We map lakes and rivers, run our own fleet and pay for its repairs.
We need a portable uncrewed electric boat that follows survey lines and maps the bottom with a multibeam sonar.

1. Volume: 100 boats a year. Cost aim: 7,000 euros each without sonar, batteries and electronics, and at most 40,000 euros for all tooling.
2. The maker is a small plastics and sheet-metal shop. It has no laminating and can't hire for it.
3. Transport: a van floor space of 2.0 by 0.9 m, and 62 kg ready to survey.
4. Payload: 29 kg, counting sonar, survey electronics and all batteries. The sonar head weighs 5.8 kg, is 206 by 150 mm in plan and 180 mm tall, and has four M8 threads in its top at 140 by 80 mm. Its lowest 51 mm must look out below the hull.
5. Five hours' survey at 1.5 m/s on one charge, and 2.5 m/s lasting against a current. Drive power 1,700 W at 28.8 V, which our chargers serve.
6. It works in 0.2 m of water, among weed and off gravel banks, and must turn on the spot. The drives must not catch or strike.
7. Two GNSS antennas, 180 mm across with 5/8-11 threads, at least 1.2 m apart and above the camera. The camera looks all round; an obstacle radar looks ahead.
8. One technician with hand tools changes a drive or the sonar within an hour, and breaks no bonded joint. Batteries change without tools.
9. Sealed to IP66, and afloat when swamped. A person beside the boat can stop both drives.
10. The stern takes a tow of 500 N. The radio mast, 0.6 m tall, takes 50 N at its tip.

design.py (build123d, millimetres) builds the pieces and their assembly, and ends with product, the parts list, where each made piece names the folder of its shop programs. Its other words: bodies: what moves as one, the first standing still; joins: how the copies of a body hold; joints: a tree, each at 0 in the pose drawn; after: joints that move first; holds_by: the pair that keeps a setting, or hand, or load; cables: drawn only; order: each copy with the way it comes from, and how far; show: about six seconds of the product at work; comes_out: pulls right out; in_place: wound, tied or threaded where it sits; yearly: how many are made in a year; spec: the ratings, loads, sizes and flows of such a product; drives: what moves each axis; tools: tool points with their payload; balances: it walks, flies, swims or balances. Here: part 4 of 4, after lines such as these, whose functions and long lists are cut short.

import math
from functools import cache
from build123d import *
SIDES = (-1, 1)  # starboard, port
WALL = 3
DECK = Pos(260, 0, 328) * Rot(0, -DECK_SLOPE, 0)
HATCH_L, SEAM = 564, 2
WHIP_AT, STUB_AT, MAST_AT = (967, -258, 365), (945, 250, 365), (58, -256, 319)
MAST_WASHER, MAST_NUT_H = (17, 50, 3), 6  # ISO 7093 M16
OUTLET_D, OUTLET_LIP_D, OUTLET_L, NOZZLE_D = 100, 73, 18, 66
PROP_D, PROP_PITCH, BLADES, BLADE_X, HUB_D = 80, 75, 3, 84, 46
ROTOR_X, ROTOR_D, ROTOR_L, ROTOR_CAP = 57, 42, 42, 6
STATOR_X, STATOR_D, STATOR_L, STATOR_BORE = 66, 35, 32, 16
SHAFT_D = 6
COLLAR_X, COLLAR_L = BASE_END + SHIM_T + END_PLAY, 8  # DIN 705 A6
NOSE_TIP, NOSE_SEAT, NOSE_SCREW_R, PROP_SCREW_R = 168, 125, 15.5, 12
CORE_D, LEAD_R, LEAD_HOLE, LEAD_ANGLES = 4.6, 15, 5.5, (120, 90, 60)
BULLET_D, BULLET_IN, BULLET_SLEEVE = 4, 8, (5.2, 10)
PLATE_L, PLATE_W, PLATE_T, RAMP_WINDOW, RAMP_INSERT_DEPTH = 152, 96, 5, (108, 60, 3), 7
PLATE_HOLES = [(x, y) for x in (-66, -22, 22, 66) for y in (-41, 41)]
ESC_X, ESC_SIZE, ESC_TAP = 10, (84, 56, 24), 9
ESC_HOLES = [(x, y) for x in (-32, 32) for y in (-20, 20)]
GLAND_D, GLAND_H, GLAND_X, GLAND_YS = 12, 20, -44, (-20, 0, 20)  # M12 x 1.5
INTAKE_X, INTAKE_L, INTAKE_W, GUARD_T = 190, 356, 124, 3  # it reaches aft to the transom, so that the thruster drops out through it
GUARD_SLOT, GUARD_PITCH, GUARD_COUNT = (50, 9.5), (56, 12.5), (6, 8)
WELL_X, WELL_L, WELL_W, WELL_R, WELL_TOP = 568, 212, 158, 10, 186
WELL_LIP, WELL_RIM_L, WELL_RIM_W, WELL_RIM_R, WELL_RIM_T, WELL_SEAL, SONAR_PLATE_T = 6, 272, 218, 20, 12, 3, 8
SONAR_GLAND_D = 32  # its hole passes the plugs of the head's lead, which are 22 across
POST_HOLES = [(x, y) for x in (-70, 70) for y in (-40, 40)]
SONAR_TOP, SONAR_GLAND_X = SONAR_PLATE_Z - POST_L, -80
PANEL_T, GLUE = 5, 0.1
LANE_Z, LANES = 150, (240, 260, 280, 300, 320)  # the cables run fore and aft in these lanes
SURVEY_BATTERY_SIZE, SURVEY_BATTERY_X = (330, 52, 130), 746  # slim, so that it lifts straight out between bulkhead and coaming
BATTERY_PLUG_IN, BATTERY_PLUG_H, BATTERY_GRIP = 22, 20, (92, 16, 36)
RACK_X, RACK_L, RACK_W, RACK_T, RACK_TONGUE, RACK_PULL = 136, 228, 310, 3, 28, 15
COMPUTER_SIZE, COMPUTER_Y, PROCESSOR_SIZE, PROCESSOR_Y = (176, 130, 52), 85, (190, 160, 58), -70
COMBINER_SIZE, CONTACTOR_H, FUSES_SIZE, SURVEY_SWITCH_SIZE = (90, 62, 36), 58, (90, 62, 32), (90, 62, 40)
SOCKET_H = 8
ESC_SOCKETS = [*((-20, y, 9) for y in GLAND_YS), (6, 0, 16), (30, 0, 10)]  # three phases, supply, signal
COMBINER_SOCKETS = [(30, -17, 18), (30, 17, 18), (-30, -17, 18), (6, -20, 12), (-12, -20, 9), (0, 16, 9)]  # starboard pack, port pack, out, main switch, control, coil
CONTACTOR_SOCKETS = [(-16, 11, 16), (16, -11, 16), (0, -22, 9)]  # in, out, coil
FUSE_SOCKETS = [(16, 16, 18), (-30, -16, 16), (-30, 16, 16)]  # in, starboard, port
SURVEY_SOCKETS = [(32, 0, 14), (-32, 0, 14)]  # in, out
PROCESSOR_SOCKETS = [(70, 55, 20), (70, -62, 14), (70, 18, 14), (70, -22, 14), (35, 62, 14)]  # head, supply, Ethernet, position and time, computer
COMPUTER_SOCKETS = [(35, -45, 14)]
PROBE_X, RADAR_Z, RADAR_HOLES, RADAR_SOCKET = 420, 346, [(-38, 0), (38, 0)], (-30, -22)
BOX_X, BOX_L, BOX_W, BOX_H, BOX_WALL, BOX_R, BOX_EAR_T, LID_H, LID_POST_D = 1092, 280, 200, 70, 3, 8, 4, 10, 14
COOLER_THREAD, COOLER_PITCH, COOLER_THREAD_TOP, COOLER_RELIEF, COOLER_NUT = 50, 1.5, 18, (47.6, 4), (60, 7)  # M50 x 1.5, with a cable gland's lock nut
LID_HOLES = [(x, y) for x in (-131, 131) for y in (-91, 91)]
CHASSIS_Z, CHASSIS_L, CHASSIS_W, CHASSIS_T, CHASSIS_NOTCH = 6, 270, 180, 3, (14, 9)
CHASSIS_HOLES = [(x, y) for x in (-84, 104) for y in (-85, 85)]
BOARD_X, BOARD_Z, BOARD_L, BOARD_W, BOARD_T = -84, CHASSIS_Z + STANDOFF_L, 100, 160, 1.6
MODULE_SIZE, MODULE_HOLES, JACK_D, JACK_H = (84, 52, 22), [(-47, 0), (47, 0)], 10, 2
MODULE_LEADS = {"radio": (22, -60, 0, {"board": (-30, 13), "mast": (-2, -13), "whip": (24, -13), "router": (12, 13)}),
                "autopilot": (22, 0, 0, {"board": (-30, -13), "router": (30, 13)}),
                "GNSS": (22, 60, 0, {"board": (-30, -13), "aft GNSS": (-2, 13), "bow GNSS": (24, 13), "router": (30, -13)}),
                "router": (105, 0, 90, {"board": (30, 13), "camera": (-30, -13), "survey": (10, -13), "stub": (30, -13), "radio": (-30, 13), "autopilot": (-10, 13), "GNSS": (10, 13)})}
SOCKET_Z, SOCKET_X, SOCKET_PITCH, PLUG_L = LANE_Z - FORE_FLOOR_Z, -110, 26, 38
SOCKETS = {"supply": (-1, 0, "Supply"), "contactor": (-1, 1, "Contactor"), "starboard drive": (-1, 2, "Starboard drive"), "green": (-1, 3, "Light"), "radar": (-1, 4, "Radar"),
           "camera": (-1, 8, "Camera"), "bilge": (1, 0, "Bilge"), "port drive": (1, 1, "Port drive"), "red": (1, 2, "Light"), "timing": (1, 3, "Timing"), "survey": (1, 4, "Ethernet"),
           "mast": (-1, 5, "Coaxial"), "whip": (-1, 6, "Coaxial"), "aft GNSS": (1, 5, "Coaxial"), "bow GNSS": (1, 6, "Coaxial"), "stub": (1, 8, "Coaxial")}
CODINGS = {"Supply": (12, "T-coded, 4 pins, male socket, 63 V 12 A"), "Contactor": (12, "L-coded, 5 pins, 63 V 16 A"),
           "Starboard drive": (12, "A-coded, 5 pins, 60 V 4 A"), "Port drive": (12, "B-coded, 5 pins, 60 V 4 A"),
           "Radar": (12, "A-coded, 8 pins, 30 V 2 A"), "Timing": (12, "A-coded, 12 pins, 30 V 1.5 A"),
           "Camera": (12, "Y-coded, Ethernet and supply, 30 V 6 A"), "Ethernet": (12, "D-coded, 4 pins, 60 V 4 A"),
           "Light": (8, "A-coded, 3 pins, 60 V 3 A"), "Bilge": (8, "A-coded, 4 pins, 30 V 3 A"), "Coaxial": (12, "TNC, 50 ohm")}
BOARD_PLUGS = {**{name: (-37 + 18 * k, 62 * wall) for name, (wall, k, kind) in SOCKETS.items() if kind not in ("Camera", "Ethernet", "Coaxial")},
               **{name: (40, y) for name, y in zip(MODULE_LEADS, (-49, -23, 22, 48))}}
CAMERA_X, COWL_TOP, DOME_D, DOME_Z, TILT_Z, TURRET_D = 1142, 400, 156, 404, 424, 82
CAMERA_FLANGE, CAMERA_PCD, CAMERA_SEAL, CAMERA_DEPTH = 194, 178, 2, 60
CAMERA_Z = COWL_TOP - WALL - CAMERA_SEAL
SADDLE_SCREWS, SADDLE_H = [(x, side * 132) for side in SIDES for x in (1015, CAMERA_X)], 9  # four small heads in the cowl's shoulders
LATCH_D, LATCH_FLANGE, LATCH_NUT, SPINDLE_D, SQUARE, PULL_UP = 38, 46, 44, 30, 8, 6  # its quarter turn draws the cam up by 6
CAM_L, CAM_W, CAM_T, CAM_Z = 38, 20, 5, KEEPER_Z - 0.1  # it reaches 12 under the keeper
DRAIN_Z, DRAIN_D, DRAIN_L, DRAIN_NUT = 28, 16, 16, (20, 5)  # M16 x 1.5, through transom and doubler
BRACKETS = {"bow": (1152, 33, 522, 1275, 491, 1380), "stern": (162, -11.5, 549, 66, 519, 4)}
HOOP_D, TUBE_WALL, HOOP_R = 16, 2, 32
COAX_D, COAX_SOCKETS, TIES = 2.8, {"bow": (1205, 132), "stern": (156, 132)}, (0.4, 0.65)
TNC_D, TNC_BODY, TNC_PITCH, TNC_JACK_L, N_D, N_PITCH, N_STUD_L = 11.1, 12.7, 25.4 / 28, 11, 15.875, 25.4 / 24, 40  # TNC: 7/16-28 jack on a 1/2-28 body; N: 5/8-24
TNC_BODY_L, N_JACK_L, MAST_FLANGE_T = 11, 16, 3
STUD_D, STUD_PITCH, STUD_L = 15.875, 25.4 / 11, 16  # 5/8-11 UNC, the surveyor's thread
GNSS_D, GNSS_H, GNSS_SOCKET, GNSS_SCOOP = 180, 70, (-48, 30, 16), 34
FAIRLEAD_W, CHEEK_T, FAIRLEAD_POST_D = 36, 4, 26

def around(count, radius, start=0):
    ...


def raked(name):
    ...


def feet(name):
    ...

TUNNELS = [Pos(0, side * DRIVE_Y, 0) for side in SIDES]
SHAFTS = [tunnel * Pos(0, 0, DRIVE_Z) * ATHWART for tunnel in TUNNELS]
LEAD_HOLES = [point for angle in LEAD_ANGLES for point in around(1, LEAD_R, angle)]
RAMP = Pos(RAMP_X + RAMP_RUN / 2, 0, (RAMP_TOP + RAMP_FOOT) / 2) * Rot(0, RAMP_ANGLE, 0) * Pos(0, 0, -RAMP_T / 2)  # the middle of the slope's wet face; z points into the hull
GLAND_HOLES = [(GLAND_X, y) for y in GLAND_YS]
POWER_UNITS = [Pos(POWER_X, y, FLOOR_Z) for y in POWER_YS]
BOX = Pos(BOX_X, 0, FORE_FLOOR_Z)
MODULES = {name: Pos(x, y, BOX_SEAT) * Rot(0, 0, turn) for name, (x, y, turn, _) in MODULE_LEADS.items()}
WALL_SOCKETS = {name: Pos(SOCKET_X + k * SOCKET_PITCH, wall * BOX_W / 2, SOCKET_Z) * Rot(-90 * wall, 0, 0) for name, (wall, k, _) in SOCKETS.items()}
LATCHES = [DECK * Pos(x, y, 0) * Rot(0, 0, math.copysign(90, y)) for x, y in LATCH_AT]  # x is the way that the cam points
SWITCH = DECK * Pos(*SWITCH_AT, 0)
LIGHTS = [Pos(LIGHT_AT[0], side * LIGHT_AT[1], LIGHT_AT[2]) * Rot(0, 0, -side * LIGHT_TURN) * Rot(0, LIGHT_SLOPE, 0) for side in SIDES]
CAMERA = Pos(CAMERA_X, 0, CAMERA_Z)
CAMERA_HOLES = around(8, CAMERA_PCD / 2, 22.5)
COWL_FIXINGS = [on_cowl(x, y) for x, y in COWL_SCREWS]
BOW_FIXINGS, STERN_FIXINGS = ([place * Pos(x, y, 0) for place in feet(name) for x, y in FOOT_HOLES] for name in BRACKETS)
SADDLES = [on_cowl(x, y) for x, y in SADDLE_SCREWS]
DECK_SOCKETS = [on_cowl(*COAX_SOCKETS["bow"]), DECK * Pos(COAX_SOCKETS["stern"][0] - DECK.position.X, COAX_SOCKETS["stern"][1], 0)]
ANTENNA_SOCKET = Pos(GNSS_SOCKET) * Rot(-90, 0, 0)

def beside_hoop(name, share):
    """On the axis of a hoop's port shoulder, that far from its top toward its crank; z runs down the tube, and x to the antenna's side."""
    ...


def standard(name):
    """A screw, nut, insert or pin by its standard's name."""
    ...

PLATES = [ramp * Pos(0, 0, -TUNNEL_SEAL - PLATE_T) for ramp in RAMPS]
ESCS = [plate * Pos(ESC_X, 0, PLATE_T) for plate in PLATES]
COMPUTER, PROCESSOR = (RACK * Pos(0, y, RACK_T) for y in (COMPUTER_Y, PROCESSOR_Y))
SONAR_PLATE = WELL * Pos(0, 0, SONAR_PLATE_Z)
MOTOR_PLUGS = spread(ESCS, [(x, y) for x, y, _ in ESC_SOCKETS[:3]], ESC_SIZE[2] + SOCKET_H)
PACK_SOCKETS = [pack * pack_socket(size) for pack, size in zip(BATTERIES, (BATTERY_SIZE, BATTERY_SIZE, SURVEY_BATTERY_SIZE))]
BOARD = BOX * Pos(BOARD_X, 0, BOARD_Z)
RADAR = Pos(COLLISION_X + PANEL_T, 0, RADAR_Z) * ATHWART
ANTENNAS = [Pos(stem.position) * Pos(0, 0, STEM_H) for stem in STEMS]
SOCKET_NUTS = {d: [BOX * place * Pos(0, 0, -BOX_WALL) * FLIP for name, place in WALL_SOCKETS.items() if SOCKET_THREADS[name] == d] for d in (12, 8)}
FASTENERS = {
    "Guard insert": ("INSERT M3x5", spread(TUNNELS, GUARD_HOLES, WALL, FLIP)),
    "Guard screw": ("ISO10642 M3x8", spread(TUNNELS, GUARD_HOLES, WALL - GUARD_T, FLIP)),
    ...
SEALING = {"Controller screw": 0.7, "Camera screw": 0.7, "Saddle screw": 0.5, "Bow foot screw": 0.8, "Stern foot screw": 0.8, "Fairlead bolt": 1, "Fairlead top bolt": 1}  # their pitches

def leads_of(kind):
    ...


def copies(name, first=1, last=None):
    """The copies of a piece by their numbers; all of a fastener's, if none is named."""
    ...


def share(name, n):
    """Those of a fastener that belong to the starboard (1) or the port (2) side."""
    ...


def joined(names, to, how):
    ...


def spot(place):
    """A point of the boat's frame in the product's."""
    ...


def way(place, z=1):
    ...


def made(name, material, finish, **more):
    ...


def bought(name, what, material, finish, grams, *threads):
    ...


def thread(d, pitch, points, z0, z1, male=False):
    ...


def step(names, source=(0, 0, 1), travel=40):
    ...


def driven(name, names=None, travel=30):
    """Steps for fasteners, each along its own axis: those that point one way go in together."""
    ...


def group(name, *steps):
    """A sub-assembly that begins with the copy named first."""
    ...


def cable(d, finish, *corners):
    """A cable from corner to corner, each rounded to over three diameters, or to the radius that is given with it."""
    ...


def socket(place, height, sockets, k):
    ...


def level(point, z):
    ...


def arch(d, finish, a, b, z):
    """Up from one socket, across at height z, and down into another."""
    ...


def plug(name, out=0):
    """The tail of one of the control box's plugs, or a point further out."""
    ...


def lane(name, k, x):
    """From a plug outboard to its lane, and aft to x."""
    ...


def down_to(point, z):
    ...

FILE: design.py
def along_hoop(name, antenna, deck_socket):
    """From the antenna's plug down the hoop's port shoulder to its socket on deck."""
    tail, beside = antenna * ANTENNA_SOCKET * Pos(0, 0, PLUG_L - 6), Pos((HOOP_D + COAX_D) / 2 + 0.2, 0, 0)
    return [tail, tail * Pos(0, 0, 14), beside_hoop(name, 0.15) * Pos(HOOP_D + 4, 0, 0), *(beside_hoop(name, share) * beside for share in (TIES[0] - 0.1, TIES[1] + 0.15)),
            *(deck_socket * Pos(0, 0, PLUG_L + z) for z in (14, 0))]


def under_cowl(name, saddles, d):
    """From a plug aft along the control box's side, up, and forward under two saddles: slack enough to lift the cowl."""
    aft, fore = ((saddle * Pos(0, 0, -WALL - SADDLE_H - d / 2 - 0.3)).position for saddle in saddles)
    reach = (fore - aft).normalized() * 28
    return [plug(name), plug(name, 22), level(plug(name, 22), 210), *down_to(aft - reach, 210), fore + reach]


def jack(name, lead):
    return (BOX * MODULES[name] * Pos(*MODULE_LEADS[name][3][lead], MODULE_SIZE[2] + JACK_H)).position


def box_wiring(signal, coax, ethernet):
    """Inside the control box."""
    ends = {name: (BOARD * Pos(x, y, BOARD_T)).position for name, (x, y) in BOARD_PLUGS.items()}
    runs = [arch(2.8, signal, ends[name], jack(name, "board"), LANE_Z + (18 if name == "router" else 6)) for name in MODULES]
    runs += [arch(2.8, ethernet, jack(name, "router"), jack("router", name), LANE_Z + 11) for name in MODULES if name != "router"]
    ends |= {lead: jack(name, lead) for name in MODULES for lead in MODULE_LEADS[name][3] if lead in SOCKETS}
    for name, place in WALL_SOCKETS.items():
        runs.append(cable(2.8, coax if name in leads_of("Coaxial") else signal, BOX * place * Pos(0, 0, -8), BOX * place * Pos(0, 0, -14), *down_to(ends[name], LANE_Z)))
    return runs


def wiring():
    power, signal, coax, ethernet = "red rubber", "grey rubber", "black rubber", "blue rubber"
    combiner, contactor, fuses, isolator, processor, computer, *controllers = (
        [socket(place, height, sockets, k) for k in range(len(sockets))] for place, height, sockets in (
            *zip(POWER_UNITS, (COMBINER_SIZE[2], CONTACTOR_H, FUSES_SIZE[2], SURVEY_SWITCH_SIZE[2]), (COMBINER_SOCKETS, CONTACTOR_SOCKETS, FUSE_SOCKETS, SURVEY_SOCKETS)),
            (PROCESSOR, PROCESSOR_SIZE[2], PROCESSOR_SOCKETS), (COMPUTER, COMPUTER_SIZE[2], COMPUTER_SOCKETS), *((esc, ESC_SIZE[2], ESC_SOCKETS) for esc in ESCS)))
    packs = [(place * Pos(0, 0, BATTERY_PLUG_H)).position for place in PACK_SOCKETS]
    switch = [(SWITCH * Pos(x, 0, -34)).position for x in (-4, 4)]
    tnc = TNC_BODY_L + TNC_JACK_L
    studs = {name: Vector(at) - (0, 0, length) for name, at, length in (("whip", WHIP_AT, tnc), ("stub", STUB_AT, tnc), ("mast", MAST_AT, N_STUD_L))}
    bow_stud, aft_stud = (place * Pos(0, 0, -tnc) for place in DECK_SOCKETS)
    radar = (RADAR * Pos(*RADAR_SOCKET, -PANEL_T - 4)).position
    camera, bow_gnss = under_cowl("camera", SADDLES[:2], 5), under_cowl("bow GNSS", SADDLES[2:], COAX_D)
    runs = [arch(15, power, packs[0], combiner[0], 224), arch(15, power, packs[1], combiner[1], 242),
            arch(15, power, combiner[2], contactor[0], 148), arch(15, power, contactor[1], fuses[0], 148), arch(4, signal, combiner[5], contactor[2], 112),
            cable(7, power, packs[2], level(packs[2], 285), (SURVEY_BATTERY_X, -LANES[0], 285), (SURVEY_BATTERY_X, -LANES[0], LANE_Z), (isolator[0].X, -LANES[0], LANE_Z), *down_to(isolator[0], LANE_Z)),
            arch(7, power, isolator[1], processor[1], 128),
            arch(9, coax, Vector(WELL_X + SONAR_GLAND_X, 0, SONAR_TOP + 18), processor[0], 268),
            arch(6, ethernet, processor[4], computer[0], 122),
            cable(6, power, combiner[3], level(combiner[3], LANE_Z), (combiner[3].X, -LANES[1], LANE_Z), (780, -LANES[1], LANE_Z), *down_to(switch[0], LANE_Z)),
            cable(6, power, plug("supply"), (plug("supply").X, switch[1].Y, LANE_Z), *down_to(switch[1], LANE_Z)),
            cable(5, signal, *lane("contactor", 2, combiner[4].X), *down_to(combiner[4], LANE_Z)),
            cable(3, signal, *lane("bilge", 0, PROBE_X + 60), (PROBE_X + 30, LANES[0], 192), (PROBE_X, LANES[0], 192), *down_to(Vector(PROBE_X, 0, WALL + 20), 192)),
            cable(5, signal, *lane("timing", 2, 280), (280, LANES[2], 215), *down_to(processor[3], 215)),
            cable(5, ethernet, *lane("survey", 3, 250), (250, LANES[3] - 12, 200), (250, processor[2].Y, 200), *down_to(processor[2], 200)),
            cable(5, coax, *lane("mast", 4, 150), (150, -LANES[4], 245), *down_to(studs["mast"], 245)),
            cable(COAX_D, coax, *lane("aft GNSS", 4, 150), (150, LANES[4], 255), *down_to(aft_stud.position, 255)),
            cable(COAX_D, coax, *bow_gnss, level(bow_gnss[-1], 335), bow_stud * Pos(0, 0, -30), bow_stud),
            *(cable(COAX_D, coax, *along_hoop(*lead)) for lead in zip(BRACKETS, ANTENNAS, DECK_SOCKETS)),
            cable(5, signal, *camera, level(camera[-1], 300), *down_to(Vector(CAMERA_X, 0, CAMERA_Z - CAMERA_DEPTH - SOCKET_H), 300)),
            cable(4, signal, plug("radar"), plug("radar", 18), level(plug("radar", 18), 232), (radar.X - 22, plug("radar", 18).Y, 232), (radar.X - 22, radar.Y, 280),
                  (radar.X - 22, radar.Y, radar.Z), radar)]
    for k, (side, shaft, plate, name, number) in enumerate(zip(SIDES, SHAFTS, PLATES, ("starboard drive", "port drive"), (3, 1))):
        (supply, pulses), up = controllers[k][3:], Plane(plate).z_dir
        crest = PLATE_T + ESC_SIZE[2] + SOCKET_H + BULLET_SLEEVE[1] + 16
        for core, gland, bullet in zip(LEAD_HOLES, GLAND_HOLES, MOTOR_PLUGS[3 * k:]):
            runs.append(cable(CORE_D, coax, shaft * Pos(*core, STATOR_X + STATOR_L), shaft * Pos(*core, NOSE_TIP), plate * Pos(*gland, -14), plate * Pos(*gland, crest),
                              *(bullet * Pos(0, 0, BULLET_SLEEVE[1] + z) for z in (16, 0))))
        over = [level(fuses[2], 122)] if side > 0 else [level(fuses[1], 176), (300, -170, 176)]
        runs += [cable(11, power, fuses[1 + k], *over, supply + up * 52, supply),
                 cable(4, signal, *lane(name, number, 392), pulses + up * 50, pulses)]
    for name, light in zip(("green", "red"), LIGHTS):
        runs.append(cable(3, signal, plug(name), plug(name, 34), level(plug(name, 34), 250), *down_to((light * Pos(0, 0, 1)).position, 250)))
    for name in ("whip", "stub"):
        runs.append(cable(4, coax, plug(name), plug(name, 34), level(plug(name, 34), 290), *down_to(studs[name], 290)))
    return runs + box_wiring(signal, coax, ethernet)


AFT, AHEAD, BELOW, STARBOARD, PORT = (-1, 0, 0), (1, 0, 0), (0, 0, -1), (0, -1, 0), (0, 1, 0)
OFF_DECK, UNDER_DECK = way(DECK), way(DECK, -1)
PROPELLERS = {1: "Right propeller-1", 2: "Left propeller-1"}
SONAR_PARTS = ["Sonar frame-1", "Transmit array-1", "Receive array-1", "Sound speed probe-1", "Altimeter-1"]
CAMERA_PARTS = ["Camera base-1", "Camera dome-1", "Camera turret-1", "Camera head-1"]
MODULE_PARTS = ["Radio-1", "Autopilot-1", "GNSS receiver-1", "Router-1"]
FLOORS = {"Aft floor-1": (1, 12), "Side floor-1": (13, 16), "Side floor-2": (17, 20), "Fore floor-1": (21, 28)}  # their inserts
FEET = {"bow": ["Bow foot-1", "Bow foot-2", "Brace foot-1", "Brace foot-2"], "stern": copies("Stern foot", 1, 4)}

CONNECTORS = {f"{kind} connector-{n}": WALL_SOCKETS[name] for kind in CODINGS for n, name in enumerate(leads_of(kind), 1)}
CONNECTOR_NUTS = {f"{name}-{n}": place for name, d in (("Connector nut", 12), ("Small connector nut", 8)) for n, place in enumerate(SOCKET_NUTS[d], 1)}
COOLER_PARTS = ["Aft cooler-1", "Fore cooler-1"]
UP_RAMP, DOWN_RAMP = way(RAMP), way(RAMP, -1)
CORNERS = ["aft starboard", "aft port", "fore starboard", "fore port"]
RIVET_NUTS = copies("Rivet nut", 1, len(COWL_FIXINGS)) + copies("Long rivet nut", 1, len(BOW_FIXINGS))
TRUNK_SIDES, TRUNK_ENDS = copies("Trunk side", 1, 2), copies("Trunk end", 1, 2)
PACKS = {"Battery-1": ("Battery tray-1", "Battery plug-1", copies("Battery strap", 1, 2)), "Battery-2": ("Battery tray-2", "Battery plug-2", copies("Battery strap", 3, 4)),
         "Survey battery-1": ("Survey tray-1", "Survey plug-1", copies("Survey strap", 1, 2))}


def drive_steps(n):
    """The tunnel, bonded together on the bench; and the thruster and the controller's plate, which are wired together there and go in from below."""
    guide, thrust = ([f"{name} outer ring-{n}", f"{name} inner ring-{n}"] for name in ("Bearing", "Thrust"))
    return [group(f"ramp {n}", f"Tunnel ramp-{n}", *driven("Tunnel insert", share("Tunnel insert", n))),
            group(f"tunnel {n}", f"Tunnel foot-{n}", *driven("Guard insert", share("Guard insert", n)), step(copies("Tunnel side", 2 * n - 1, 2 * n)), step(f"@ramp {n}", travel=120),
                  step(f"Tunnel wall-{n}", AFT)),
            group(f"plate {n}", f"Mounting plate-{n}", step(copies("Motor gland", 3 * n - 2, 3 * n), UP_RAMP), step(f"Motor controller-{n}", UP_RAMP),
                  *driven("Controller screw", share("Controller screw", n)), step(copies("Motor plug", 3 * n - 2, 3 * n), UP_RAMP),
                  step(f"Tunnel gasket-{n}", UP_RAMP, 60), step(spacers(n), UP_RAMP)),
            group(f"duct {n}", f"Duct-{n}", step(f"Tail cone-{n}", AFT)),
            group(f"thruster {n}", f"Bearing tube-{n}", step(f"Stator-{n}", AFT), step(guide, AFT), step([f"Rotor-{n}", f"Shaft-{n}"], AFT, 80),
                  step(f"Bearing spacer-{n}", AHEAD, 70), step(thrust, AHEAD), step(f"Thruster base-{n}", AHEAD),
                  step(f"Shim-{n}", AHEAD), step(f"Collar-{n}", AHEAD), *driven("Collar screw", share("Collar screw", n)),
                  step(f"Nose cone-{n}", AHEAD), *driven("Nose screw", share("Nose screw", n), 70), step(PROPELLERS[n], AFT, 60), *driven("Propeller screw", share("Propeller screw", n)),
                  step(f"@duct {n}", AFT, 120), *driven("Arm screw", share("Arm screw", n)))]


def spacers(n):
    return copies("Tunnel spacer", (n - 1) * len(PLATE_HOLES) + 1, n * len(PLATE_HOLES))


def bracket_steps(name, n):
    """Welded in a jig, then given its antenna's stem."""
    title = name.title()
    extras = [step("Peg-1", BELOW)] if name == "bow" else [step("Wing plate-1", STARBOARD), step("Wing plate-2", PORT)]
    return group(f"{name} bracket", f"{title} hoop-1", step(copies(f"{title} brace", 1, 2), AHEAD if name == "bow" else AFT, 60),
                 step(FEET[name][:2], -raked(name)), step(FEET[name][2:], BELOW), step(copies("Gusset", 2 * n - 1, 2 * n), AHEAD if name == "bow" else AFT), step(f"{title} platform-1"),
                 *extras, step(f"Antenna stem-{n}"), *driven("Stem screw", share("Stem screw", n)))


def bracket_welds(name, n):
    title = name.title()
    braces, gussets = copies(f"{title} brace", 1, 2), copies("Gusset", 2 * n - 1, 2 * n)
    return (joined(braces + FEET[name][:2] + gussets + [f"{title} platform-1"], f"{title} hoop-1", "weld") + joined(gussets, f"{title} platform-1", "weld")
            + [[a, b, "weld"] for a, b in zip(braces, FEET[name][2:])])


def fastener(name):
    size = FASTENERS[name][0]
    if size.startswith("DIN464"):
        return bought(name, "knurled thumb screw M4 x 8 with collar and hexagon socket, head 16 x 9.5", STAINLESS, "stainless steel", 8, thread(4, 0.7, [(0, 0)], 0, -8, True))
    if name not in SEALING:
        return {name: {"bought": size, **({} if size.startswith("INSERT") else {"material": STAINLESS, "finish": "stainless steel"})}}
    kind, sizes = size.split()
    d, length = map(int, sizes.lstrip("M").split("x"))
    head = {"ISO4762": "socket cap", "ISO7380": "button head", "ISO10642": "countersunk"}[kind]
    return bought(name, f"{head} sealing screw M{d} x {length}, with O-ring under the head", STAINLESS, "stainless steel", round(standard(size).volume * 0.008, 1),
                  thread(d, SEALING[name], [(0, 0)], -0.62 * d if kind == "ISO10642" else 0, -length, True))


YELLOW, STAINLESS, NYLON = "#f5a82a paint", "stainless steel 316", "black plastic"
MOTOR = "flooded outer-rotor brushless motor 3532, 28.8 V 850 W, 250 KV, potted stator with bell and 6 mm shaft"
SONAR = "multibeam sonar head 400 kHz, 28.8 V 60 W, with inertial unit and sound-speed probe"
PTZ = "pan-tilt dome camera 12 V 6 W, IP66, with two geared stepper motors"
LATCH = "flush quarter-turn compression latch 38 mm, 316, IP66, 400 N, 6 mm pull-up, with folding bail, end stops, detents and grip adjustment"
POURED = "two-part polyurethane resin, poured in place, which rises to a buoyancy foam of 40 kg/m3"
BEARING = "hybrid ball bearing 686-2RS, 6 x 13 x 5, stainless rings, ceramic balls, two lip seals, filled with waterproof grease"
THRUST = "hybrid ball bearing 626-2RS, 6 x 19 x 6, stainless rings, ceramic balls, two lip seals, filled with waterproof grease"
MAST = "2.4 GHz glass-fibre mast antenna 600 mm, with an N plug in its sleeve"
ENCLOSURE = "die-cast aluminium enclosure 280 x 200 x 80, IP66, with feet and lid seal, drilled to order"
TNC_THREAD = thread(TNC_BODY, round(TNC_PITCH, 3), [(0, 0)], 0, -TNC_BODY_L, True)

product = {
    "name": "Portable multibeam survey boat",
    "yearly": 100,
    "pieces": {
        **made("Hull", "ABS", "#343537 paint"), **made("Deck", "ABS", YELLOW), **made("Hatch", "ABS", YELLOW), **made("Cowl", "ASA", "#f6f6f8 plastic"),
        **made("Visor", "PA12", "#f6f6f8 paint"),
        **{k: v for name in ("Bulkhead", "Collision bulkhead", "Stringer", "Aft floor", "Side floor", "Fore floor", "Hatch rib", "Deck doubler",
                             "Transom doubler", "Corner doubler", "Latch doubler", "Aft frame", "Fore frame", "Trunk foot", "Trunk side", "Trunk end",
                             "Trunk rim", "Cooler doubler") for k, v in made(name, "ABS", "light grey plastic").items()},
        **made("Buoyancy block", "foam", "#cfe0ea foam"),
        **bought("Hatch gasket", "self-adhesive hollow D profile 12 x 10 of soft EPDM sponge, vented, 80 N/m when squeezed to 6, cut from the roll and its ends glued", "foam", "black foam", 40),
        **{k: v for name in ("Tunnel gasket", "Well gasket", "Camera gasket", "Light gasket", "Leg seal") for k, v in made(name, "foam", "black foam").items()},
        **{k: v for name in ("Cable comb", "Foot pad") for k, v in made(name, "rubber EPDM", "black rubber").items()},
        **{k: v for name in ("Thruster base", "Nose cone", "Tail cone", "Starboard bow doubler", "Port bow doubler", "Transom wedge", "Mast knee") for k, v in made(name, "PA12", "dark grey plastic").items()},
        **{k: v for name in ("Tunnel wall", "Tunnel foot", "Tunnel side", "Tunnel ramp") for k, v in made(name, "ABS", "dark grey plastic").items()},
        **made("Right propeller", "PA12", NYLON), **made("Left propeller", "PA12", NYLON),
        **{k: v for name in ("Bearing tube", "Handle", "Bow hoop", "Stern hoop", "Bow brace", "Stern brace", "Bow foot", "Stern foot", "Brace foot", "Bow platform",
                             "Stern platform", "Gusset", "Peg", "Wing plate", "Fairlead cheek", "Backing plate", "Latch keeper") for k, v in made(name, STAINLESS, "stainless steel").items()},
        **{k: v for name in ("Outlet", "Mounting plate", "Aft cooler", "Fore cooler") for k, v in made(name, "aluminium 6061-T6", "anodised aluminium").items()},
        **{k: v for name in ("Duct", "Sonar plate", "Sonar post", "Antenna stem") for k, v in made(name, "aluminium 6061-T6", "#1c1c1e anodised aluminium").items()},
        **{k: v for name in ("Fairlead block", "Fairlead post") for k, v in made(name, "aluminium 6061-T6", "#5a4420 anodised aluminium").items()},
        **{k: v for name in ("Battery tray", "Survey tray", "Rack", "Chassis", "Weed guard") for k, v in made(name, "aluminium 5052-H32", "anodised aluminium").items()},
        **made("Control board", "FR4", "green"),
        **made("Green lens", "resin", "#2e8b3d plastic", folder="light_lens"), **made("Red lens", "resin", "#c0281e plastic", folder="light_lens"),
        **bought("Fender", "hollow EPDM D fender profile 50 x 36, slotted, cut from the roll", "rubber EPDM", "#3a3a3a rubber", 3900),
        **bought("Cowl seal", "closed-cell EPDM foam tape 6 x 3", "foam", "black foam", 4),
        **bought("Floor foam", POURED, "foam", "#e8d9a0 foam", 850), **bought("Forepeak foam", POURED, "foam", "#e8d9a0 foam", 420),
        **bought("Stator", MOTOR, "electrical steel M270-35A", "copper", 170),
        **bought("Rotor", MOTOR, "stainless steel 430", "blackened steel", 140, thread(3, 0.5, around(2, PROP_SCREW_R), ROTOR_X, ROTOR_X + ROTOR_CAP)),
        **bought("Shaft", MOTOR, STAINLESS, "stainless steel", 15),
        **bought("Bearing outer ring", BEARING, "stainless steel 420", "stainless steel", 2), **bought("Bearing inner ring", BEARING, "stainless steel 420", "stainless steel", 0.7),
        **bought("Thrust outer ring", THRUST, "stainless steel 420", "stainless steel", 5.5), **bought("Thrust inner ring", THRUST, "stainless steel 420", "stainless steel", 2),
        **bought("Bearing spacer", "spacer 6.1 x 8 x 40, stainless", STAINLESS, "stainless steel", 6.7),
        **bought("Shim", "shim ring 6 x 8 x 1, stainless", STAINLESS, "stainless steel", 0.2),
        **bought("Collar", "shaft collar DIN 705 A6, stainless", STAINLESS, "stainless steel", 5,
                 [{"male": False, "d": 4, "pitch": 0.7, "from": [0, 6, COLLAR_L / 2], "to": [0, SHAFT_D / 2, COLLAR_L / 2]}]),
        **bought("Motor controller", "potted sensorless motor controller 36 V 60 A, reversing, with its current limit set to 30 A lasting and 47 A for 20 s, and a stall cut-off", "aluminium 6061-T6", "#2457a6 paint", 190,
                 thread(4, 0.7, ESC_HOLES, 0, ESC_TAP)),
        **bought("Motor plug", "bullet plug 4 mm, 70 A, with a sleeve in its phase's colour", "brass C360", NYLON, 2),
        **bought("Motor gland", "stainless cable gland M12 x 1.5 with O-ring, cable 3 to 6.5 mm, IP68", STAINLESS, "stainless steel", 14, thread(GLAND_D, 1.5, [(0, 0)], 0, -PLATE_T, True)),
        **bought("Split gland", "split cable gland M32 x 1.5 for a 9 mm lead, IP68", "PC", NYLON, 25, thread(SONAR_GLAND_D, 1.5, [(0, 0)], 0, -SONAR_PLATE_T, True)),
        **bought("Well spacer", "spacer 5.3 x 10 x 3, stainless", STAINLESS, "stainless steel", 1.3),
        **bought("Tunnel spacer", "spacer 4.3 x 8 x 2, stainless", STAINLESS, "stainless steel", 0.6),
        **bought("Foot sleeve", "spacer 5.3 x 8 x 5, stainless", STAINLESS, "stainless steel", 1.1),
        **bought("Sonar frame", SONAR, "aluminium 6061-T6", "#3c3e40 paint", 3900, thread(8, 1.25, POST_HOLES, SONAR_TOP, SONAR_TOP - 14)),
        **bought("Transmit array", SONAR, "TPU", "#55575a plastic", 900), **bought("Receive array", SONAR, "TPU", "#434548 plastic", 950),
        **bought("Sound speed probe", SONAR, "titanium grade 2", "stainless steel", 35), **bought("Altimeter", SONAR, "TPU", NYLON, 50),
        **bought("Battery", "lithium-ion battery pack 28.8 V 35 Ah, 120 A, with protection board and thermistor, IP67", "ABS V0", "#23262b plastic", 5100),
        **bought("Battery plug", "keyed battery plug QS8-S, 150 A, with precharge resistor", "PA6", NYLON, 35),
        **bought("Survey battery", "lithium-ion battery pack 28.8 V 25 Ah, 15 A, with protection board and thermistor, IP67", "ABS V0", "#23262b plastic", 3600),
        **bought("Survey plug", "keyed battery plug XT90-S with a 10 A fuse in its hood", "PA6", "yellow plastic", 25),
        **{k: v for name in ("Battery strap", "Survey strap") for k, v in bought(name, "webbing strap 25 mm with cam buckle", "fabric", "#d2541e fabric", 35).items()},
        **bought("Computer", "fanless computer 9 to 36 V 25 W", "aluminium 6063-T6", "dark grey paint", 1200),
        **bought("Sonar processor", "sonar processor 9 to 36 V 30 W, with supply outlet, Ethernet, and inputs for NMEA and 1PPS", "aluminium 6063-T6", "#35507a paint", 1700),
        **bought("Pack combiner", "ideal-diode battery combiner 58 V 2 x 120 A, with a 125 A fuse on each input, a 5 A outlet with its own diodes and fuses ahead of these, surge clamp and voltage taps",
                 "aluminium 6063-T6", "anodised aluminium", 380),
        **bought("Fuse block", "covered fuse block 58 V with negative bus, fuses 2 x 60 A", "PBT-GF30 V0", NYLON, 220),
        **bought("Contactor", "sealed contactor 48 V 150 A, coil 12 V 2 W, with precharge and negative bus", "PBT-GF30 V0", NYLON, 380),
        **bought("Survey switch", "battery isolator switch 48 V 25 A", "PC V0", "red plastic", 160),
        **bought("Bilge probe", "bilge water probe 5 V, two electrodes", "PVC", "white plastic", 20),
        **bought("Control box", ENCLOSURE, "aluminium A380", "grey paint", 1070, thread(5, 0.8, LID_HOLES, BOX_H, BOX_H - 13), thread(3, 0.5, CHASSIS_HOLES, CHASSIS_Z, CHASSIS_Z - 4.5)),
        **bought("Box lid", ENCLOSURE, "aluminium A380", "grey paint", 510),
        **bought("Chassis pad", "self-adhesive thermal gap pad 76 x 170 x 3.5, 3 W/mK", "silicone", "light grey rubber", 110),
        **bought("Board pad", "self-adhesive thermal gap pad 26 x 78 x 6, 3 W/mK", "silicone", "light grey rubber", 30),
        **bought("Cooler pad", "self-adhesive soft thermal gap pad 40 across x 2.5, 6 W/mK, faced with glass cloth", "silicone", "light grey rubber", 9),
        **bought("Cooler nut", "lock nut M50 x 1.5, 60 across flats", "PA6-GF30", NYLON, 11, thread(COOLER_THREAD, COOLER_PITCH, [(0, 0)], 0, COOLER_NUT[1])),
        **bought("Rack hook", "shoulder screw M4 x 5, shoulder 6 x 3.3, head 12 with hexagon socket", STAINLESS, "stainless steel", 4, thread(4, 0.7, [(0, 0)], 0, -PANEL_T, True)),
        **bought("Radio", "UHF and 2.4 GHz radio modem 12 V 6 W, serial and Ethernet, to 75 C", "aluminium 6063-T6", "#2457a6 paint", 130),
        **bought("Autopilot", "autopilot 5 V 3 W with 200 Hz inertial unit and Ethernet, to 75 C", "aluminium 6063-T6", "#d2541e paint", 110),
        **bought("GNSS receiver", "two-antenna RTK GNSS receiver 12 V 3 W, with two serial ports, 1PPS and Ethernet, to 75 C", "aluminium 6063-T6", "anodised aluminium", 130),
        **bought("Router", "cellular router with five-port Ethernet switch 12 V 5 W, to 75 C", "aluminium 6063-T6", "dark grey paint", 130),
        **{k: v for kind, (d, coding) in CODINGS.items() if kind != "Coaxial" for k, v in bought(
            f"{kind} connector", f"keyed M{d} panel socket with plug, {coding}, IP67", "brass C360", "nickel", 30 if d == 12 else 14, thread(d, 1, [(0, 0)], 0, -8, True)).items()},
        **bought("Coaxial connector", "TNC bulkhead socket with plug, 50 ohm, IP67", "brass C360", "brass", 28, thread(12, 1, [(0, 0)], 0, -8, True)),
        **bought("Radar", "77 GHz obstacle radar 5 to 32 V 3 W, 40 m, beam 30 x 14 degrees", "PBT-GF30", NYLON, 130, thread(4, 0.7, RADAR_HOLES, 0, 8)),
        **bought("Camera base", PTZ, "aluminium A380", "dark grey paint", 620, thread(4, 0.7, CAMERA_HOLES, CAMERA_SEAL - 0.1, -6)),
        **bought("Camera dome", PTZ, "PC", "#55585c clear", 100), **bought("Camera turret", PTZ, "ABS", NYLON, 120), **bought("Camera head", PTZ, "ABS", "#1c1c1e plastic", 130),
        **bought("Green LED strip", "potted LED strip 12 V 1 W, green", "TPU", "green plastic", 5), **bought("Red LED strip", "potted LED strip 12 V 1 W, red", "TPU", "red plastic", 5),
        **bought("Latch housing", LATCH, STAINLESS, "stainless steel", 50, thread(LATCH_D, 1.5, [(0, 0)], 0, CAM_Z + 0.5, True)),
        **bought("Latch spindle", LATCH, STAINLESS, "stainless steel", 75, thread(5, 0.8, [(0, 0)], CAM_Z - CAM_T + 0.2, CAM_Z - CAM_T + 9)),
        **bought("Latch nut", "ring nut M38 x 1.5 of the latch", STAINLESS, "stainless steel", 15, thread(LATCH_D, 1.5, [(0, 0)], 0, 5)),
        **bought("Latch cam", "latch cam 38 x 20 x 5 for an 8 mm square", STAINLESS, "stainless steel", 30),
        **bought("Large washer", "large washer ISO7093 M5, 15 x 1, stainless", STAINLESS, "stainless steel", 1.2),
        "Antenna washer": {"bought": "ISO7089 M12", "material": STAINLESS, "finish": "stainless steel"},
        **bought("Mast washer", "large washer ISO7093 M16, 50 x 3, stainless", STAINLESS, "stainless steel", 41),
        **bought("TNC nut", "panel nut 1/2-28, 16 across flats", "brass C360", "nickel", 2.5, thread(TNC_BODY, round(TNC_PITCH, 3), [(0, 0)], 0, 3)),
        **bought("Mast nut", "nut 5/8-24, 22 across flats, with a locking patch", STAINLESS, "stainless steel", 11, thread(N_D, round(N_PITCH, 3), [(0, 0)], 0, MAST_NUT_H)),
        **bought("Handle seal", "bonded seal M5, 5.7 x 10 x 1, stainless and nitrile", STAINLESS, "stainless steel", 0.3),
        **bought("Post seal", "bonded seal M8, 8.7 x 14 x 1, stainless and nitrile", STAINLESS, "stainless steel", 0.6),
        **bought("Deck socket", "TNC bulkhead feed-through with O-ring and plug, 50 ohm, IP67", "brass C360", "nickel", 35, TNC_THREAD),
        **bought("Antenna plug", "TNC plug, 50 ohm, IP67", "brass C360", "nickel", 14, thread(TNC_D, round(TNC_PITCH, 3), [(0, 0)], 1, TNC_JACK_L - 1)),
        **bought("Cable tie", "cable tie 3.6 mm, weatherproof", "PA6", "light grey plastic", 0.4),
        **bought("Lead saddle", "cable tie mount with an M3 thread", "PA6", "white plastic", 0.6, thread(3, 0.5, [(0, 0)], 0, 6.5)),
        **bought("Connector nut", "panel nut M12 x 1, 14 across flats", "brass C360", "nickel", 1.5, thread(12, 1, [(0, 0)], 0, 3)),
        **bought("Small connector nut", "panel nut M8 x 1, 10 across flats", "brass C360", "nickel", 0.9, thread(8, 1, [(0, 0)], 0, 3)),
        **bought("Main switch", "latching deck push switch, head 48, bush M22 with O-ring, 36 V DC 10 A, IP67", STAINLESS, "stainless steel", 90, thread(22, 1, [(0, 0)], 0, -20, True)),
        **bought("Switch nut", "panel nut M22 x 1", "brass C360", "nickel", 5, thread(22, 1, [(0, 0)], 0, 3)),
        **bought("Vent", "membrane vent M12 x 1, IP68", "PA6", "light grey plastic", 4, thread(12, 1, [(0, 0)], 0, -11, True)),
        **bought("Drain plug", "transom drain socket M16 x 1.5 with an O-ring under its flange, and screw plug with O-ring", STAINLESS, "stainless steel", 30, thread(DRAIN_D, 1.5, [(0, 0)], 0, -DRAIN_L, True)),
        **bought("Drain nut", "lock nut M16 x 1.5, 20 across flats, with a locking patch", STAINLESS, "stainless steel", 6, thread(DRAIN_D, 1.5, [(0, 0)], 0, DRAIN_NUT[1])),
        **bought("Whip base", "UHF whip antenna 450 MHz with coil, on a TNC deck mount with O-ring", "ABS", NYLON, 70, TNC_THREAD),
        **bought("Whip", "UHF whip antenna 450 MHz with coil, on a TNC deck mount with O-ring", "stainless spring steel 301", "stainless steel", 110),
        **bought("Stub antenna", "cellular stub antenna on a TNC deck mount with O-ring", "ABS", NYLON, 25, TNC_THREAD),
        **bought("Mast socket", "N bulkhead feed-through with a flange of 42 and O-ring, 50 ohm, IP67", STAINLESS, "stainless steel", 85,
                 thread(N_D, round(N_PITCH, 3), [(0, 0)], 0, -N_STUD_L, True), thread(N_D, round(N_PITCH, 3), [(0, 0)], MAST_FLANGE_T, MAST_FLANGE_T + N_JACK_L, True)),
        **bought("Mast sleeve", MAST, "aluminium 6061-T6", "anodised aluminium", 130, thread(N_D, round(N_PITCH, 3), [(0, 0)], MAST_FLANGE_T, MAST_FLANGE_T + N_JACK_L + 1)),
        **bought("Mast", MAST, "PVC", "#9fa6b2 plastic", 170),
        **bought("GNSS antenna", "survey GNSS antenna 180 mm, 5/8-11 mount, TNC socket at the side, 5 V", "ASA", "#d8d8da plastic", 480, thread(STUD_D, round(STUD_PITCH, 3), [(0, 0)], 0, STUD_L + 2),
                 [{"male": True, "d": TNC_D, "pitch": round(TNC_PITCH, 3), "from": list(GNSS_SOCKET), "to": list(Vector(GNSS_SOCKET) + (0, TNC_JACK_L - 1, 0))}]),
        **bought("Long rivet nut", "closed-end blind rivet nut M5, grip 6 to 9, stainless, with a seal under its head", STAINLESS, "stainless steel", 4, thread(5, 0.8, [(0, 0)], -10, -21)),
        **bought("Rivet nut", "closed-end blind rivet nut M5, stainless, with a seal under its head", STAINLESS, "stainless steel", 3, thread(5, 0.8, [(0, 0)], -4, -14)),
        **{k: v for name in FASTENERS for k, v in fastener(name).items()},  # screws without a lock nut have a nylon locking patch, which their names can't say
    },
    "bodies": {
        "boat": ["Hull-1"],
        **{f"{side} rotor": [f"Rotor-{n}", f"Shaft-{n}", f"Bearing inner ring-{n}", f"Bearing spacer-{n}", f"Thrust inner ring-{n}", f"Shim-{n}", f"Collar-{n}",
                             f"Collar screw-{n}", PROPELLERS[n], *share("Propeller screw", n)]
           for n, side in ((1, "starboard"), (2, "port"))},
        "turret": ["Camera turret-1"],
        "camera": ["Camera head-1"],
        "hatch": ["Hatch-1", *copies("Hatch rib", 1, 4), *copies("Latch doubler", 1, 4), *copies("Latch housing", 1, 4), *copies("Latch nut", 1, 4)],
        **{f"{corner} cam": [f"{name}-{n}" for name in ("Latch spindle", "Latch cam", "Large washer", "Cam screw")] for n, corner in enumerate(CORNERS, 1)},
    },
    "joins": [
        *joined(["Deck-1", "Fender-1", *copies("Tunnel wall", 1, 2), *copies("Tunnel foot", 1, 2), "Trunk foot-1", "Bulkhead-1", "Bulkhead-2", "Collision bulkhead-1", "Stringer-1", "Stringer-2",
                 "Aft floor-1", "Side floor-1", "Side floor-2", *copies("Cooler doubler", 1, 2), "Bilge probe-1", "Transom doubler-1", "Corner doubler-1", "Corner doubler-2",
                 "Floor foam-1", "Forepeak foam-1"], "Hull-1", "glue"),
        ["Fairlead block-1", "Hull-1", "glue"],  # bedded in sealant under its bolts
        *([name, f"Cooler doubler-{n}", "glue"] for n, name in enumerate(COOLER_PARTS, 1)),  # bedded in sealant under their nuts
        *([f"Cooler pad-{n}", name, "glue"] for n, name in enumerate(COOLER_PARTS, 1)),
        *(join for n in (1, 2) for join in joined([f"Tunnel gasket-{n}", *spacers(n)], f"Mounting plate-{n}", "glue")),
        *(join for n in (1, 2) for join in joined(copies("Motor plug", 3 * n - 2, 3 * n), f"Motor controller-{n}", "press")),  # held by their sprung contacts
        ["Backing plate-1", "Transom doubler-1", "glue"], ["Backing plate-2", "Transom wedge-1", "glue"], ["Fore floor-1", "Floor foam-1", "glue"],
        *joined(copies("Hatch rib", 1, 4) + copies("Latch doubler", 1, 4), "Hatch-1", "glue"),
        *(join for other in ("Trunk foot-1", "Trunk rim-1", "Bulkhead-1", "Bulkhead-2", *TRUNK_ENDS) for join in joined(TRUNK_SIDES, other, "glue")),
        *joined(TRUNK_ENDS, "Trunk foot-1", "glue"), *joined(TRUNK_ENDS, "Trunk rim-1", "glue"),
        *joined(["Fender-1", "Hatch gasket-1", "Cowl seal-1", "Light gasket-1", "Light gasket-2", "Leg seal-1", "Leg seal-2", "Deck doubler-1", "Deck doubler-2",
                 "Starboard bow doubler-1", "Port bow doubler-1", "Transom wedge-1", "Mast knee-1", "Aft frame-1", "Fore frame-1", *copies("Latch keeper", 1, 4)], "Deck-1", "glue"),
        *joined(["Cable comb-1", "Cable comb-2", "Aft floor-1", "Side floor-1", "Side floor-2"], "Bulkhead-1", "glue"),
        *joined(["Cable comb-3", "Cable comb-4", "Side floor-1", "Side floor-2", "Fore floor-1"], "Bulkhead-2", "glue"),
        ["Fore floor-1", "Collision bulkhead-1", "glue"], ["Visor-1", "Cowl-1", "glue"], ["Chassis pad-1", "Control box-1", "glue"], ["Board pad-1", "Chassis-1", "glue"],
        *([f"{name}-{n}", f"Side floor-{n}", "glue"] for name in ("Stringer", "Buoyancy block") for n in (1, 2)),
        *([f"{colour} lens-1", other, "glue"] for n, colour in ((1, "Green"), (2, "Red")) for other in (f"{colour} LED strip-1", f"Light gasket-{n}")),
        *([f"Tunnel side-{2 * n - k}", f"Tunnel {part}-{n}", "glue"] for n in (1, 2) for k in (0, 1) for part in ("wall", "foot", "ramp")),
        *([f"Tunnel {a}-{n}", f"Tunnel {b}-{n}", "glue"] for n in (1, 2) for a, b in (("wall", "foot"), ("wall", "ramp"), ("ramp", "foot"))),
        *(join for n in (1, 2) for join in (
            joined(share("Guard insert", n), f"Tunnel foot-{n}", "press") + joined(share("Tunnel insert", n), f"Tunnel ramp-{n}", "press")
            + [[f"Thrust outer ring-{n}", f"Bearing tube-{n}", "press"], [f"Stator-{n}", f"Bearing tube-{n}", "glue"], [f"Tail cone-{n}", f"Duct-{n}", "glue"]])),
        *joined(copies("Well insert"), "Trunk rim-1", "press"), *joined(copies("Well dowel"), "Trunk rim-1", "glue"),
        *joined(copies("Cable tie", 1, 2), "Bow hoop-1", "tie"), *joined(copies("Cable tie", 3, 4), "Stern hoop-1", "tie"),
        *(join for floor, span in FLOORS.items() for join in joined(copies("Floor insert", *span), floor, "press")),
        *joined(copies("Standoff"), "Chassis-1", "press"), *joined(copies("Rack stud"), "Rack-1", "press"), *joined(RIVET_NUTS, "Deck-1", "crimp"),
        *([plug, pack, "press"] for pack, (_, plug, _) in PACKS.items()),  # held by its sprung contacts, and pulled by hand
        *([strap, name, "tie"] for pack, (tray, _, straps) in PACKS.items() for strap in straps for name in (pack, tray)),  # drawn tight by a cam buckle
        *bracket_welds("bow", 1), *bracket_welds("stern", 2), ["Peg-1", "Bow platform-1", "weld"],  # TIG
        *([f"Wing plate-{n}", tube, "weld"] for n in (1, 2) for tube in ("Stern hoop-1", f"Stern brace-{n}")),
    ],
    "joints": [
        *({"name": f"{side} propeller", "type": "hinge", "on": "boat", "moves": f"{side} rotor", "at": spot(shaft * Pos(0, 0, BLADE_X)), "axis": AHEAD} for side, shaft in zip(("starboard", "port"), SHAFTS)),
        {"name": "pan", "type": "hinge", "on": "boat", "moves": "turret", "at": spot(CAMERA * Pos(0, 0, -10)), "axis": [0, 0, 1], "range": [-180, 180]},
        {"name": "tilt", "type": "hinge", "on": "turret", "moves": "camera", "at": spot((CAMERA_X, 0, TILT_Z)), "axis": STARBOARD, "range": [-10, 80]},
        *({"name": f"{corner} latch", "type": "screw", "pitch": -4 * PULL_UP, "on": "hatch", "moves": f"{corner} cam", "at": spot(latch), "axis": OFF_DECK,
           "range": [0, 90], "holds_by": [f"Latch housing-{n}", f"Latch spindle-{n}"]} for n, (corner, latch) in enumerate(zip(CORNERS, LATCHES), 1)),
        {"name": "lid", "type": "slide", "on": "boat", "moves": "hatch", "at": spot(DECK * Pos(HATCH_L / 2, 0, 0)), "axis": OFF_DECK, "range": [0, 150], "comes_out": True,
         "after": {f"{corner} latch": 90 for corner in CORNERS}, "holds_by": "hand"},  # the hatch is lifted right off
    ],
    "drives": [
        *({"joint": f"{side} propeller", "by": [f"Stator-{n}", f"Rotor-{n}"], "rated": 1.1, "peak": 1.8, "speed": 43200} for n, side in ((1, "starboard"), (2, "port"))),
        {"joint": "pan", "by": ["Camera base-1", "Camera turret-1"], "rated": 0.15, "peak": 0.2, "speed": 100},
        {"joint": "tilt", "by": ["Camera turret-1", "Camera head-1"], "rated": 0.1, "peak": 0.15, "speed": 60},
    ],
    "tools": [{"on": "Sonar plate-1", "at": spot(SONAR_PLATE), "payload_kg": 29}],
    "balances": True,
    # Drive rail, 28.8 V, 60 A rated and 94 A peak, which either pack gives alone: packs 1 and 2 (120 A each) in 2 x 16 mm2 -> combiner (125 A fuse and ideal diode each,
    #   so that no pack charges the other) -> contactor -> fuse block in 2 x 16 mm2 -> each controller (60 A fuse) in 2 x 6 mm2 -> three bullet plugs -> three cores of 6 mm2,
    #   each through a gland of its own -> its motor, which the controller holds to 30 A after 20 s at its 47 A peak.
    # Control rail, 28.8 V 2 A: the combiner's 5 A outlet, which is fed from both packs ahead of the drives' fuses -> main switch on the fore deck -> control board,
    #   whose converters give 12 V 3 A and 5 V 1.5 A.
    #   12 V, 2.3 A: radio, GNSS receiver, router, camera with its two steppers (through the router's lead), radar, side lights and the contactor's coil (by way of the combiner).
    #   5 V, 0.6 A: autopilot, bilge probe. The contactor's lead brings each pack's voltage back to the board; the radar's serial line goes by the board to the autopilot.
    # Stop: the main switch takes the board's supply away, so that the contactor drops and cuts both drives; the board also drops it when the autopilot's pulses stop.
    # Signals: the autopilot's pulses go by the board to each controller, which reads its motor's back EMF; there are no brakes or encoders.
    # Survey rail, 28.8 V 5 A: survey pack -> 10 A fuse in its plug -> survey switch -> sonar processor -> sonar head and computer.
    # Position and time: the receiver's NMEA, heading and 1PPS go by the board and the timing lead to the sonar processor, which passes them to head and computer.
    # Ethernet: the router's switch joins sonar processor, camera, radio, autopilot and receiver, so that pictures, soundings, commands and corrections go by either link.
    # Coaxial leads: mast and whip to the radio, stub to the router, both GNSS antennas from their side sockets by way of a deck socket to the receiver.
    # Each lead is drawn as one cable that holds all its cores, both poles included
    "cables": wiring(),
    "order": [
        *drive_steps(1), *drive_steps(2), bracket_steps("bow", 1), bracket_steps("stern", 2),
        group("rim", "Trunk rim-1", *driven("Well insert"), *driven("Well dowel")),
        group("trunk", "Trunk foot-1", step(TRUNK_SIDES), step(TRUNK_ENDS, travel=180), step("@rim")),
        *(group(floor, floor, *driven("Floor insert", copies("Floor insert", *span))) for floor, span in FLOORS.items()),
        group("rack", "Rack-1", step(copies("Rack stud"), BELOW), step(["Computer-1", "Sonar processor-1"]), *driven("Rack nut")),
        group("chassis", "Chassis-1", step(copies("Standoff"), BELOW), step("Board pad-1"), step(["Control board-1", *MODULE_PARTS]), *driven("Board screw")),
        group("control box", "Control box-1", step("Chassis pad-1", travel=80), step("@chassis", travel=80), *driven("Chassis screw", travel=80),
              *(step(name, way(place)) for name, place in CONNECTORS.items()), *(step(name, way(place), 10) for name, place in CONNECTOR_NUTS.items()),
              step("Box lid-1"), *driven("Lid screw")),
        group("sonar plate", "Sonar plate-1", step(copies("Handle", 1, 2)), step(copies("Handle seal", 1, 4), BELOW), *driven("Handle screw"), step("Split gland-1")),
        group("sonar", SONAR_PARTS, step(copies("Sonar post", 1, 4)), step("@sonar plate"), step(copies("Post seal", 1, 4)), *driven("Sonar screw", travel=90)),
        *(group(f"{colour.lower()} light", f"{colour} lens-1", step(f"{colour} LED strip-1", way(place, -1)), step(f"Light gasket-{n}", way(place, -1)))
          for n, colour, place in zip((1, 2), ("Green", "Red"), LIGHTS)),
        group("camera", CAMERA_PARTS, step("Camera gasket-1", travel=100)),
        group("cowl", "Cowl-1", step("Visor-1"), step("@camera", BELOW, 200), *driven("Camera screw"), step(copies("Lead saddle", 1, 4), BELOW), *driven("Saddle screw"),
              step("Deck socket-1", way(DECK_SOCKETS[0])), step("TNC nut-3", way(DECK_SOCKETS[0], -1))),
        group("hatch", "Hatch-1", step(copies("Hatch rib", 1, 4), UNDER_DECK), step(copies("Latch doubler", 1, 4), UNDER_DECK),
              *(step([f"Latch housing-{n}", f"Latch spindle-{n}"], OFF_DECK) for n in range(1, 5)),
              step(copies("Latch nut", 1, 4), UNDER_DECK)),
        group("deck", "Deck-1", step(["Aft frame-1", "Fore frame-1", "Starboard bow doubler-1", "Port bow doubler-1"], BELOW, 160), step("Transom wedge-1", AHEAD), step("Backing plate-2", AHEAD),
              step(copies("Deck doubler", 1, 2) + copies("Latch keeper", 1, 4), UNDER_DECK), step("Mast knee-1", BELOW, 160),
              *(step(name, way(place)) for name, place in zip(RIVET_NUTS, COWL_FIXINGS + BOW_FIXINGS)), step("Cowl seal-1"), step("Hatch gasket-1"),
              *(step(f"Leg seal-{n}", way(place)) for n, place in enumerate(feet("bow")[:2], 1)),
              step(["Main switch-1", "Vent-1", "Deck socket-2"], OFF_DECK, 50), step(["Switch nut-1", f"Connector nut-{len(SOCKET_NUTS[12]) + 1}", "TNC nut-4"], UNDER_DECK), step("@green light"), step("@red light"),
              step(["Whip base-1", "Whip-1"]), step("Stub antenna-1"), step("Mast socket-1", travel=50),
              step([*copies("Antenna washer", 1, 2), "Mast washer-1"], BELOW), step([*copies("TNC nut", 1, 2), "Mast nut-1"], BELOW),
              step(copies("Foot pad", 5, 8)), step("@stern bracket"), *driven("Stern foot screw", travel=24), step(copies("Large washer", 5, 12), UNDER_DECK), *driven("Stern foot nut"),
              step("@hatch", OFF_DECK, 60), step(copies("Latch cam", 1, 4), UNDER_DECK), step(copies("Large washer", 1, 4), UNDER_DECK), *driven("Cam screw")),
        {"put": ["Hull-1"]},
        step("Transom doubler-1", AHEAD), step("Backing plate-1", AHEAD), step("Drain plug-1", AFT), step("Drain nut-1", AHEAD),
        step(copies("Cooler doubler", 1, 2), travel=200), step(COOLER_PARTS, BELOW, 110), step(copies("Cooler nut", 1, 2), travel=200),
        step("@tunnel 1", (1, 0, 3), 200), step("@tunnel 2", (1, 0, 3), 200),  # on a slant, so that no glue is wiped off
        step(copies("Corner doubler", 1, 2), AHEAD), step("Bilge probe-1", travel=200),
        step(["Bulkhead-1", "Bulkhead-2", "Collision bulkhead-1"], travel=200), step("@trunk", travel=200), {"put": ["Floor foam-1", "Forepeak foam-1"], "in_place": "poured"},
        step(copies("Stringer", 1, 2), travel=200), *(step(f"@{floor}", travel=200) for floor in FLOORS),
        step(copies("Buoyancy block", 1, 2), travel=200), step(copies("Cable comb", 1, 4), travel=100),
        step(copies("Cooler pad", 1, 2)), step(copies("Rack hook", 1, 2)),
        step(["Pack combiner-1", "Contactor-1", "Fuse block-1", "Survey switch-1", *(tray for tray, _, _ in PACKS.values())], travel=200), *driven("Unit screw"), *driven("Tray screw"),
        {"put": ["@rack"], "path": [[RACK_PULL, 0, 0], [0, 0, 200]]}, *driven("Thumb screw"),
        step("Radar-1", AHEAD), *driven("Radar screw"),
        step("Well gasket-1"), step(copies("Well spacer", 1, 6)), step("@sonar", travel=260), *driven("Well screw"),
        step(list(PACKS), travel=200), {"put": [strap for _, _, straps in PACKS.values() for strap in straps], "in_place": "threaded"}, step([plug for _, plug, _ in PACKS.values()]),
        step("@deck", travel=220), step("@control box", travel=320), *driven("Box screw", travel=320),
        step("@thruster 1", BELOW, 150), step("@thruster 2", BELOW, 150), step(copies("Outlet", 1, 2), AFT), *driven("Outlet screw"),
        *({"put": [f"@plate {n}"], "path": [[44 * v for v in DOWN_RAMP], [0, 0, -100]]} for n in (1, 2)), *driven("Plate screw", travel=20),
        step(copies("Weed guard", 1, 2), BELOW), *driven("Guard screw"),
        step("Fairlead block-1", AFT), *driven("Fairlead bolt", travel=40), *driven("Fairlead top bolt", travel=40),
        step("Fairlead cheek-1", STARBOARD), step("Fairlead cheek-2", PORT), step(copies("Fairlead post", 1, 2), AFT), *driven("Cheek screw"),
        {"put": ["Fender-1"], "in_place": "wound"},  # bent round the boat and pushed over the flanges
        step("@cowl", travel=120), *driven("Cowl screw"), step(copies("Foot pad", 1, 4)), *(step(f"Foot sleeve-{n}", way(place)) for n, place in enumerate(BOW_FIXINGS, 1)),
        step("@bow bracket", travel=120), *driven("Bow foot screw", travel=34),
        step(["Mast sleeve-1", "Mast-1"]), step(copies("GNSS antenna", 1, 2)), step(copies("Antenna plug", 1, 2), PORT), {"put": copies("Cable tie", 1, 4), "in_place": "tied"},
    ],
    "show": [
        {"move": {"starboard propeller": 1440, "port propeller": -1440, "pan": -110, "tilt": 20}, "seconds": 2, "steady": True},
        {"move": {"starboard propeller": 2520, "port propeller": -360, "pan": 0, "tilt": 60}, "seconds": 1.5, "steady": True},
        {"move": {"starboard propeller": 3960, "port propeller": -1800, "pan": 110, "tilt": 0}, "seconds": 2, "steady": True},
        {"move": {**{f"{corner} latch": 90 for corner in CORNERS}, "pan": 0}, "seconds": 1},
        {"move": {"lid": 150}, "seconds": 1.5},
    ],
    "spec": {"grams": 62000, "size": [None, 800, 1031], "volts": 28.8, "watts": 1700, "ip": 66,
             "loads": [{"on": "Fairlead cheek-1", "newtons": 500, "way": AFT, "at": spot((-24.5, -(FAIRLEAD_W + CHEEK_T) / 2, 280))},  # a tow by the eye
                       {"on": "Mast-1", "newtons": 50, "way": PORT, "at": spot(Pos(*MAST_AT) * Pos(0, 0, 600))}],  # a push at the mast's tip
             "flows": [{"of": "water", "bar": 0.2, "in": spot(tunnel * Pos(INTAKE_X + GUARD_PITCH[0], 0, 12)), "out": spot(shaft * Pos(0, 0, -OUTLET_L / 2)), "bore": 8} for tunnel, shaft in zip(TUNNELS, SHAFTS)]},
}
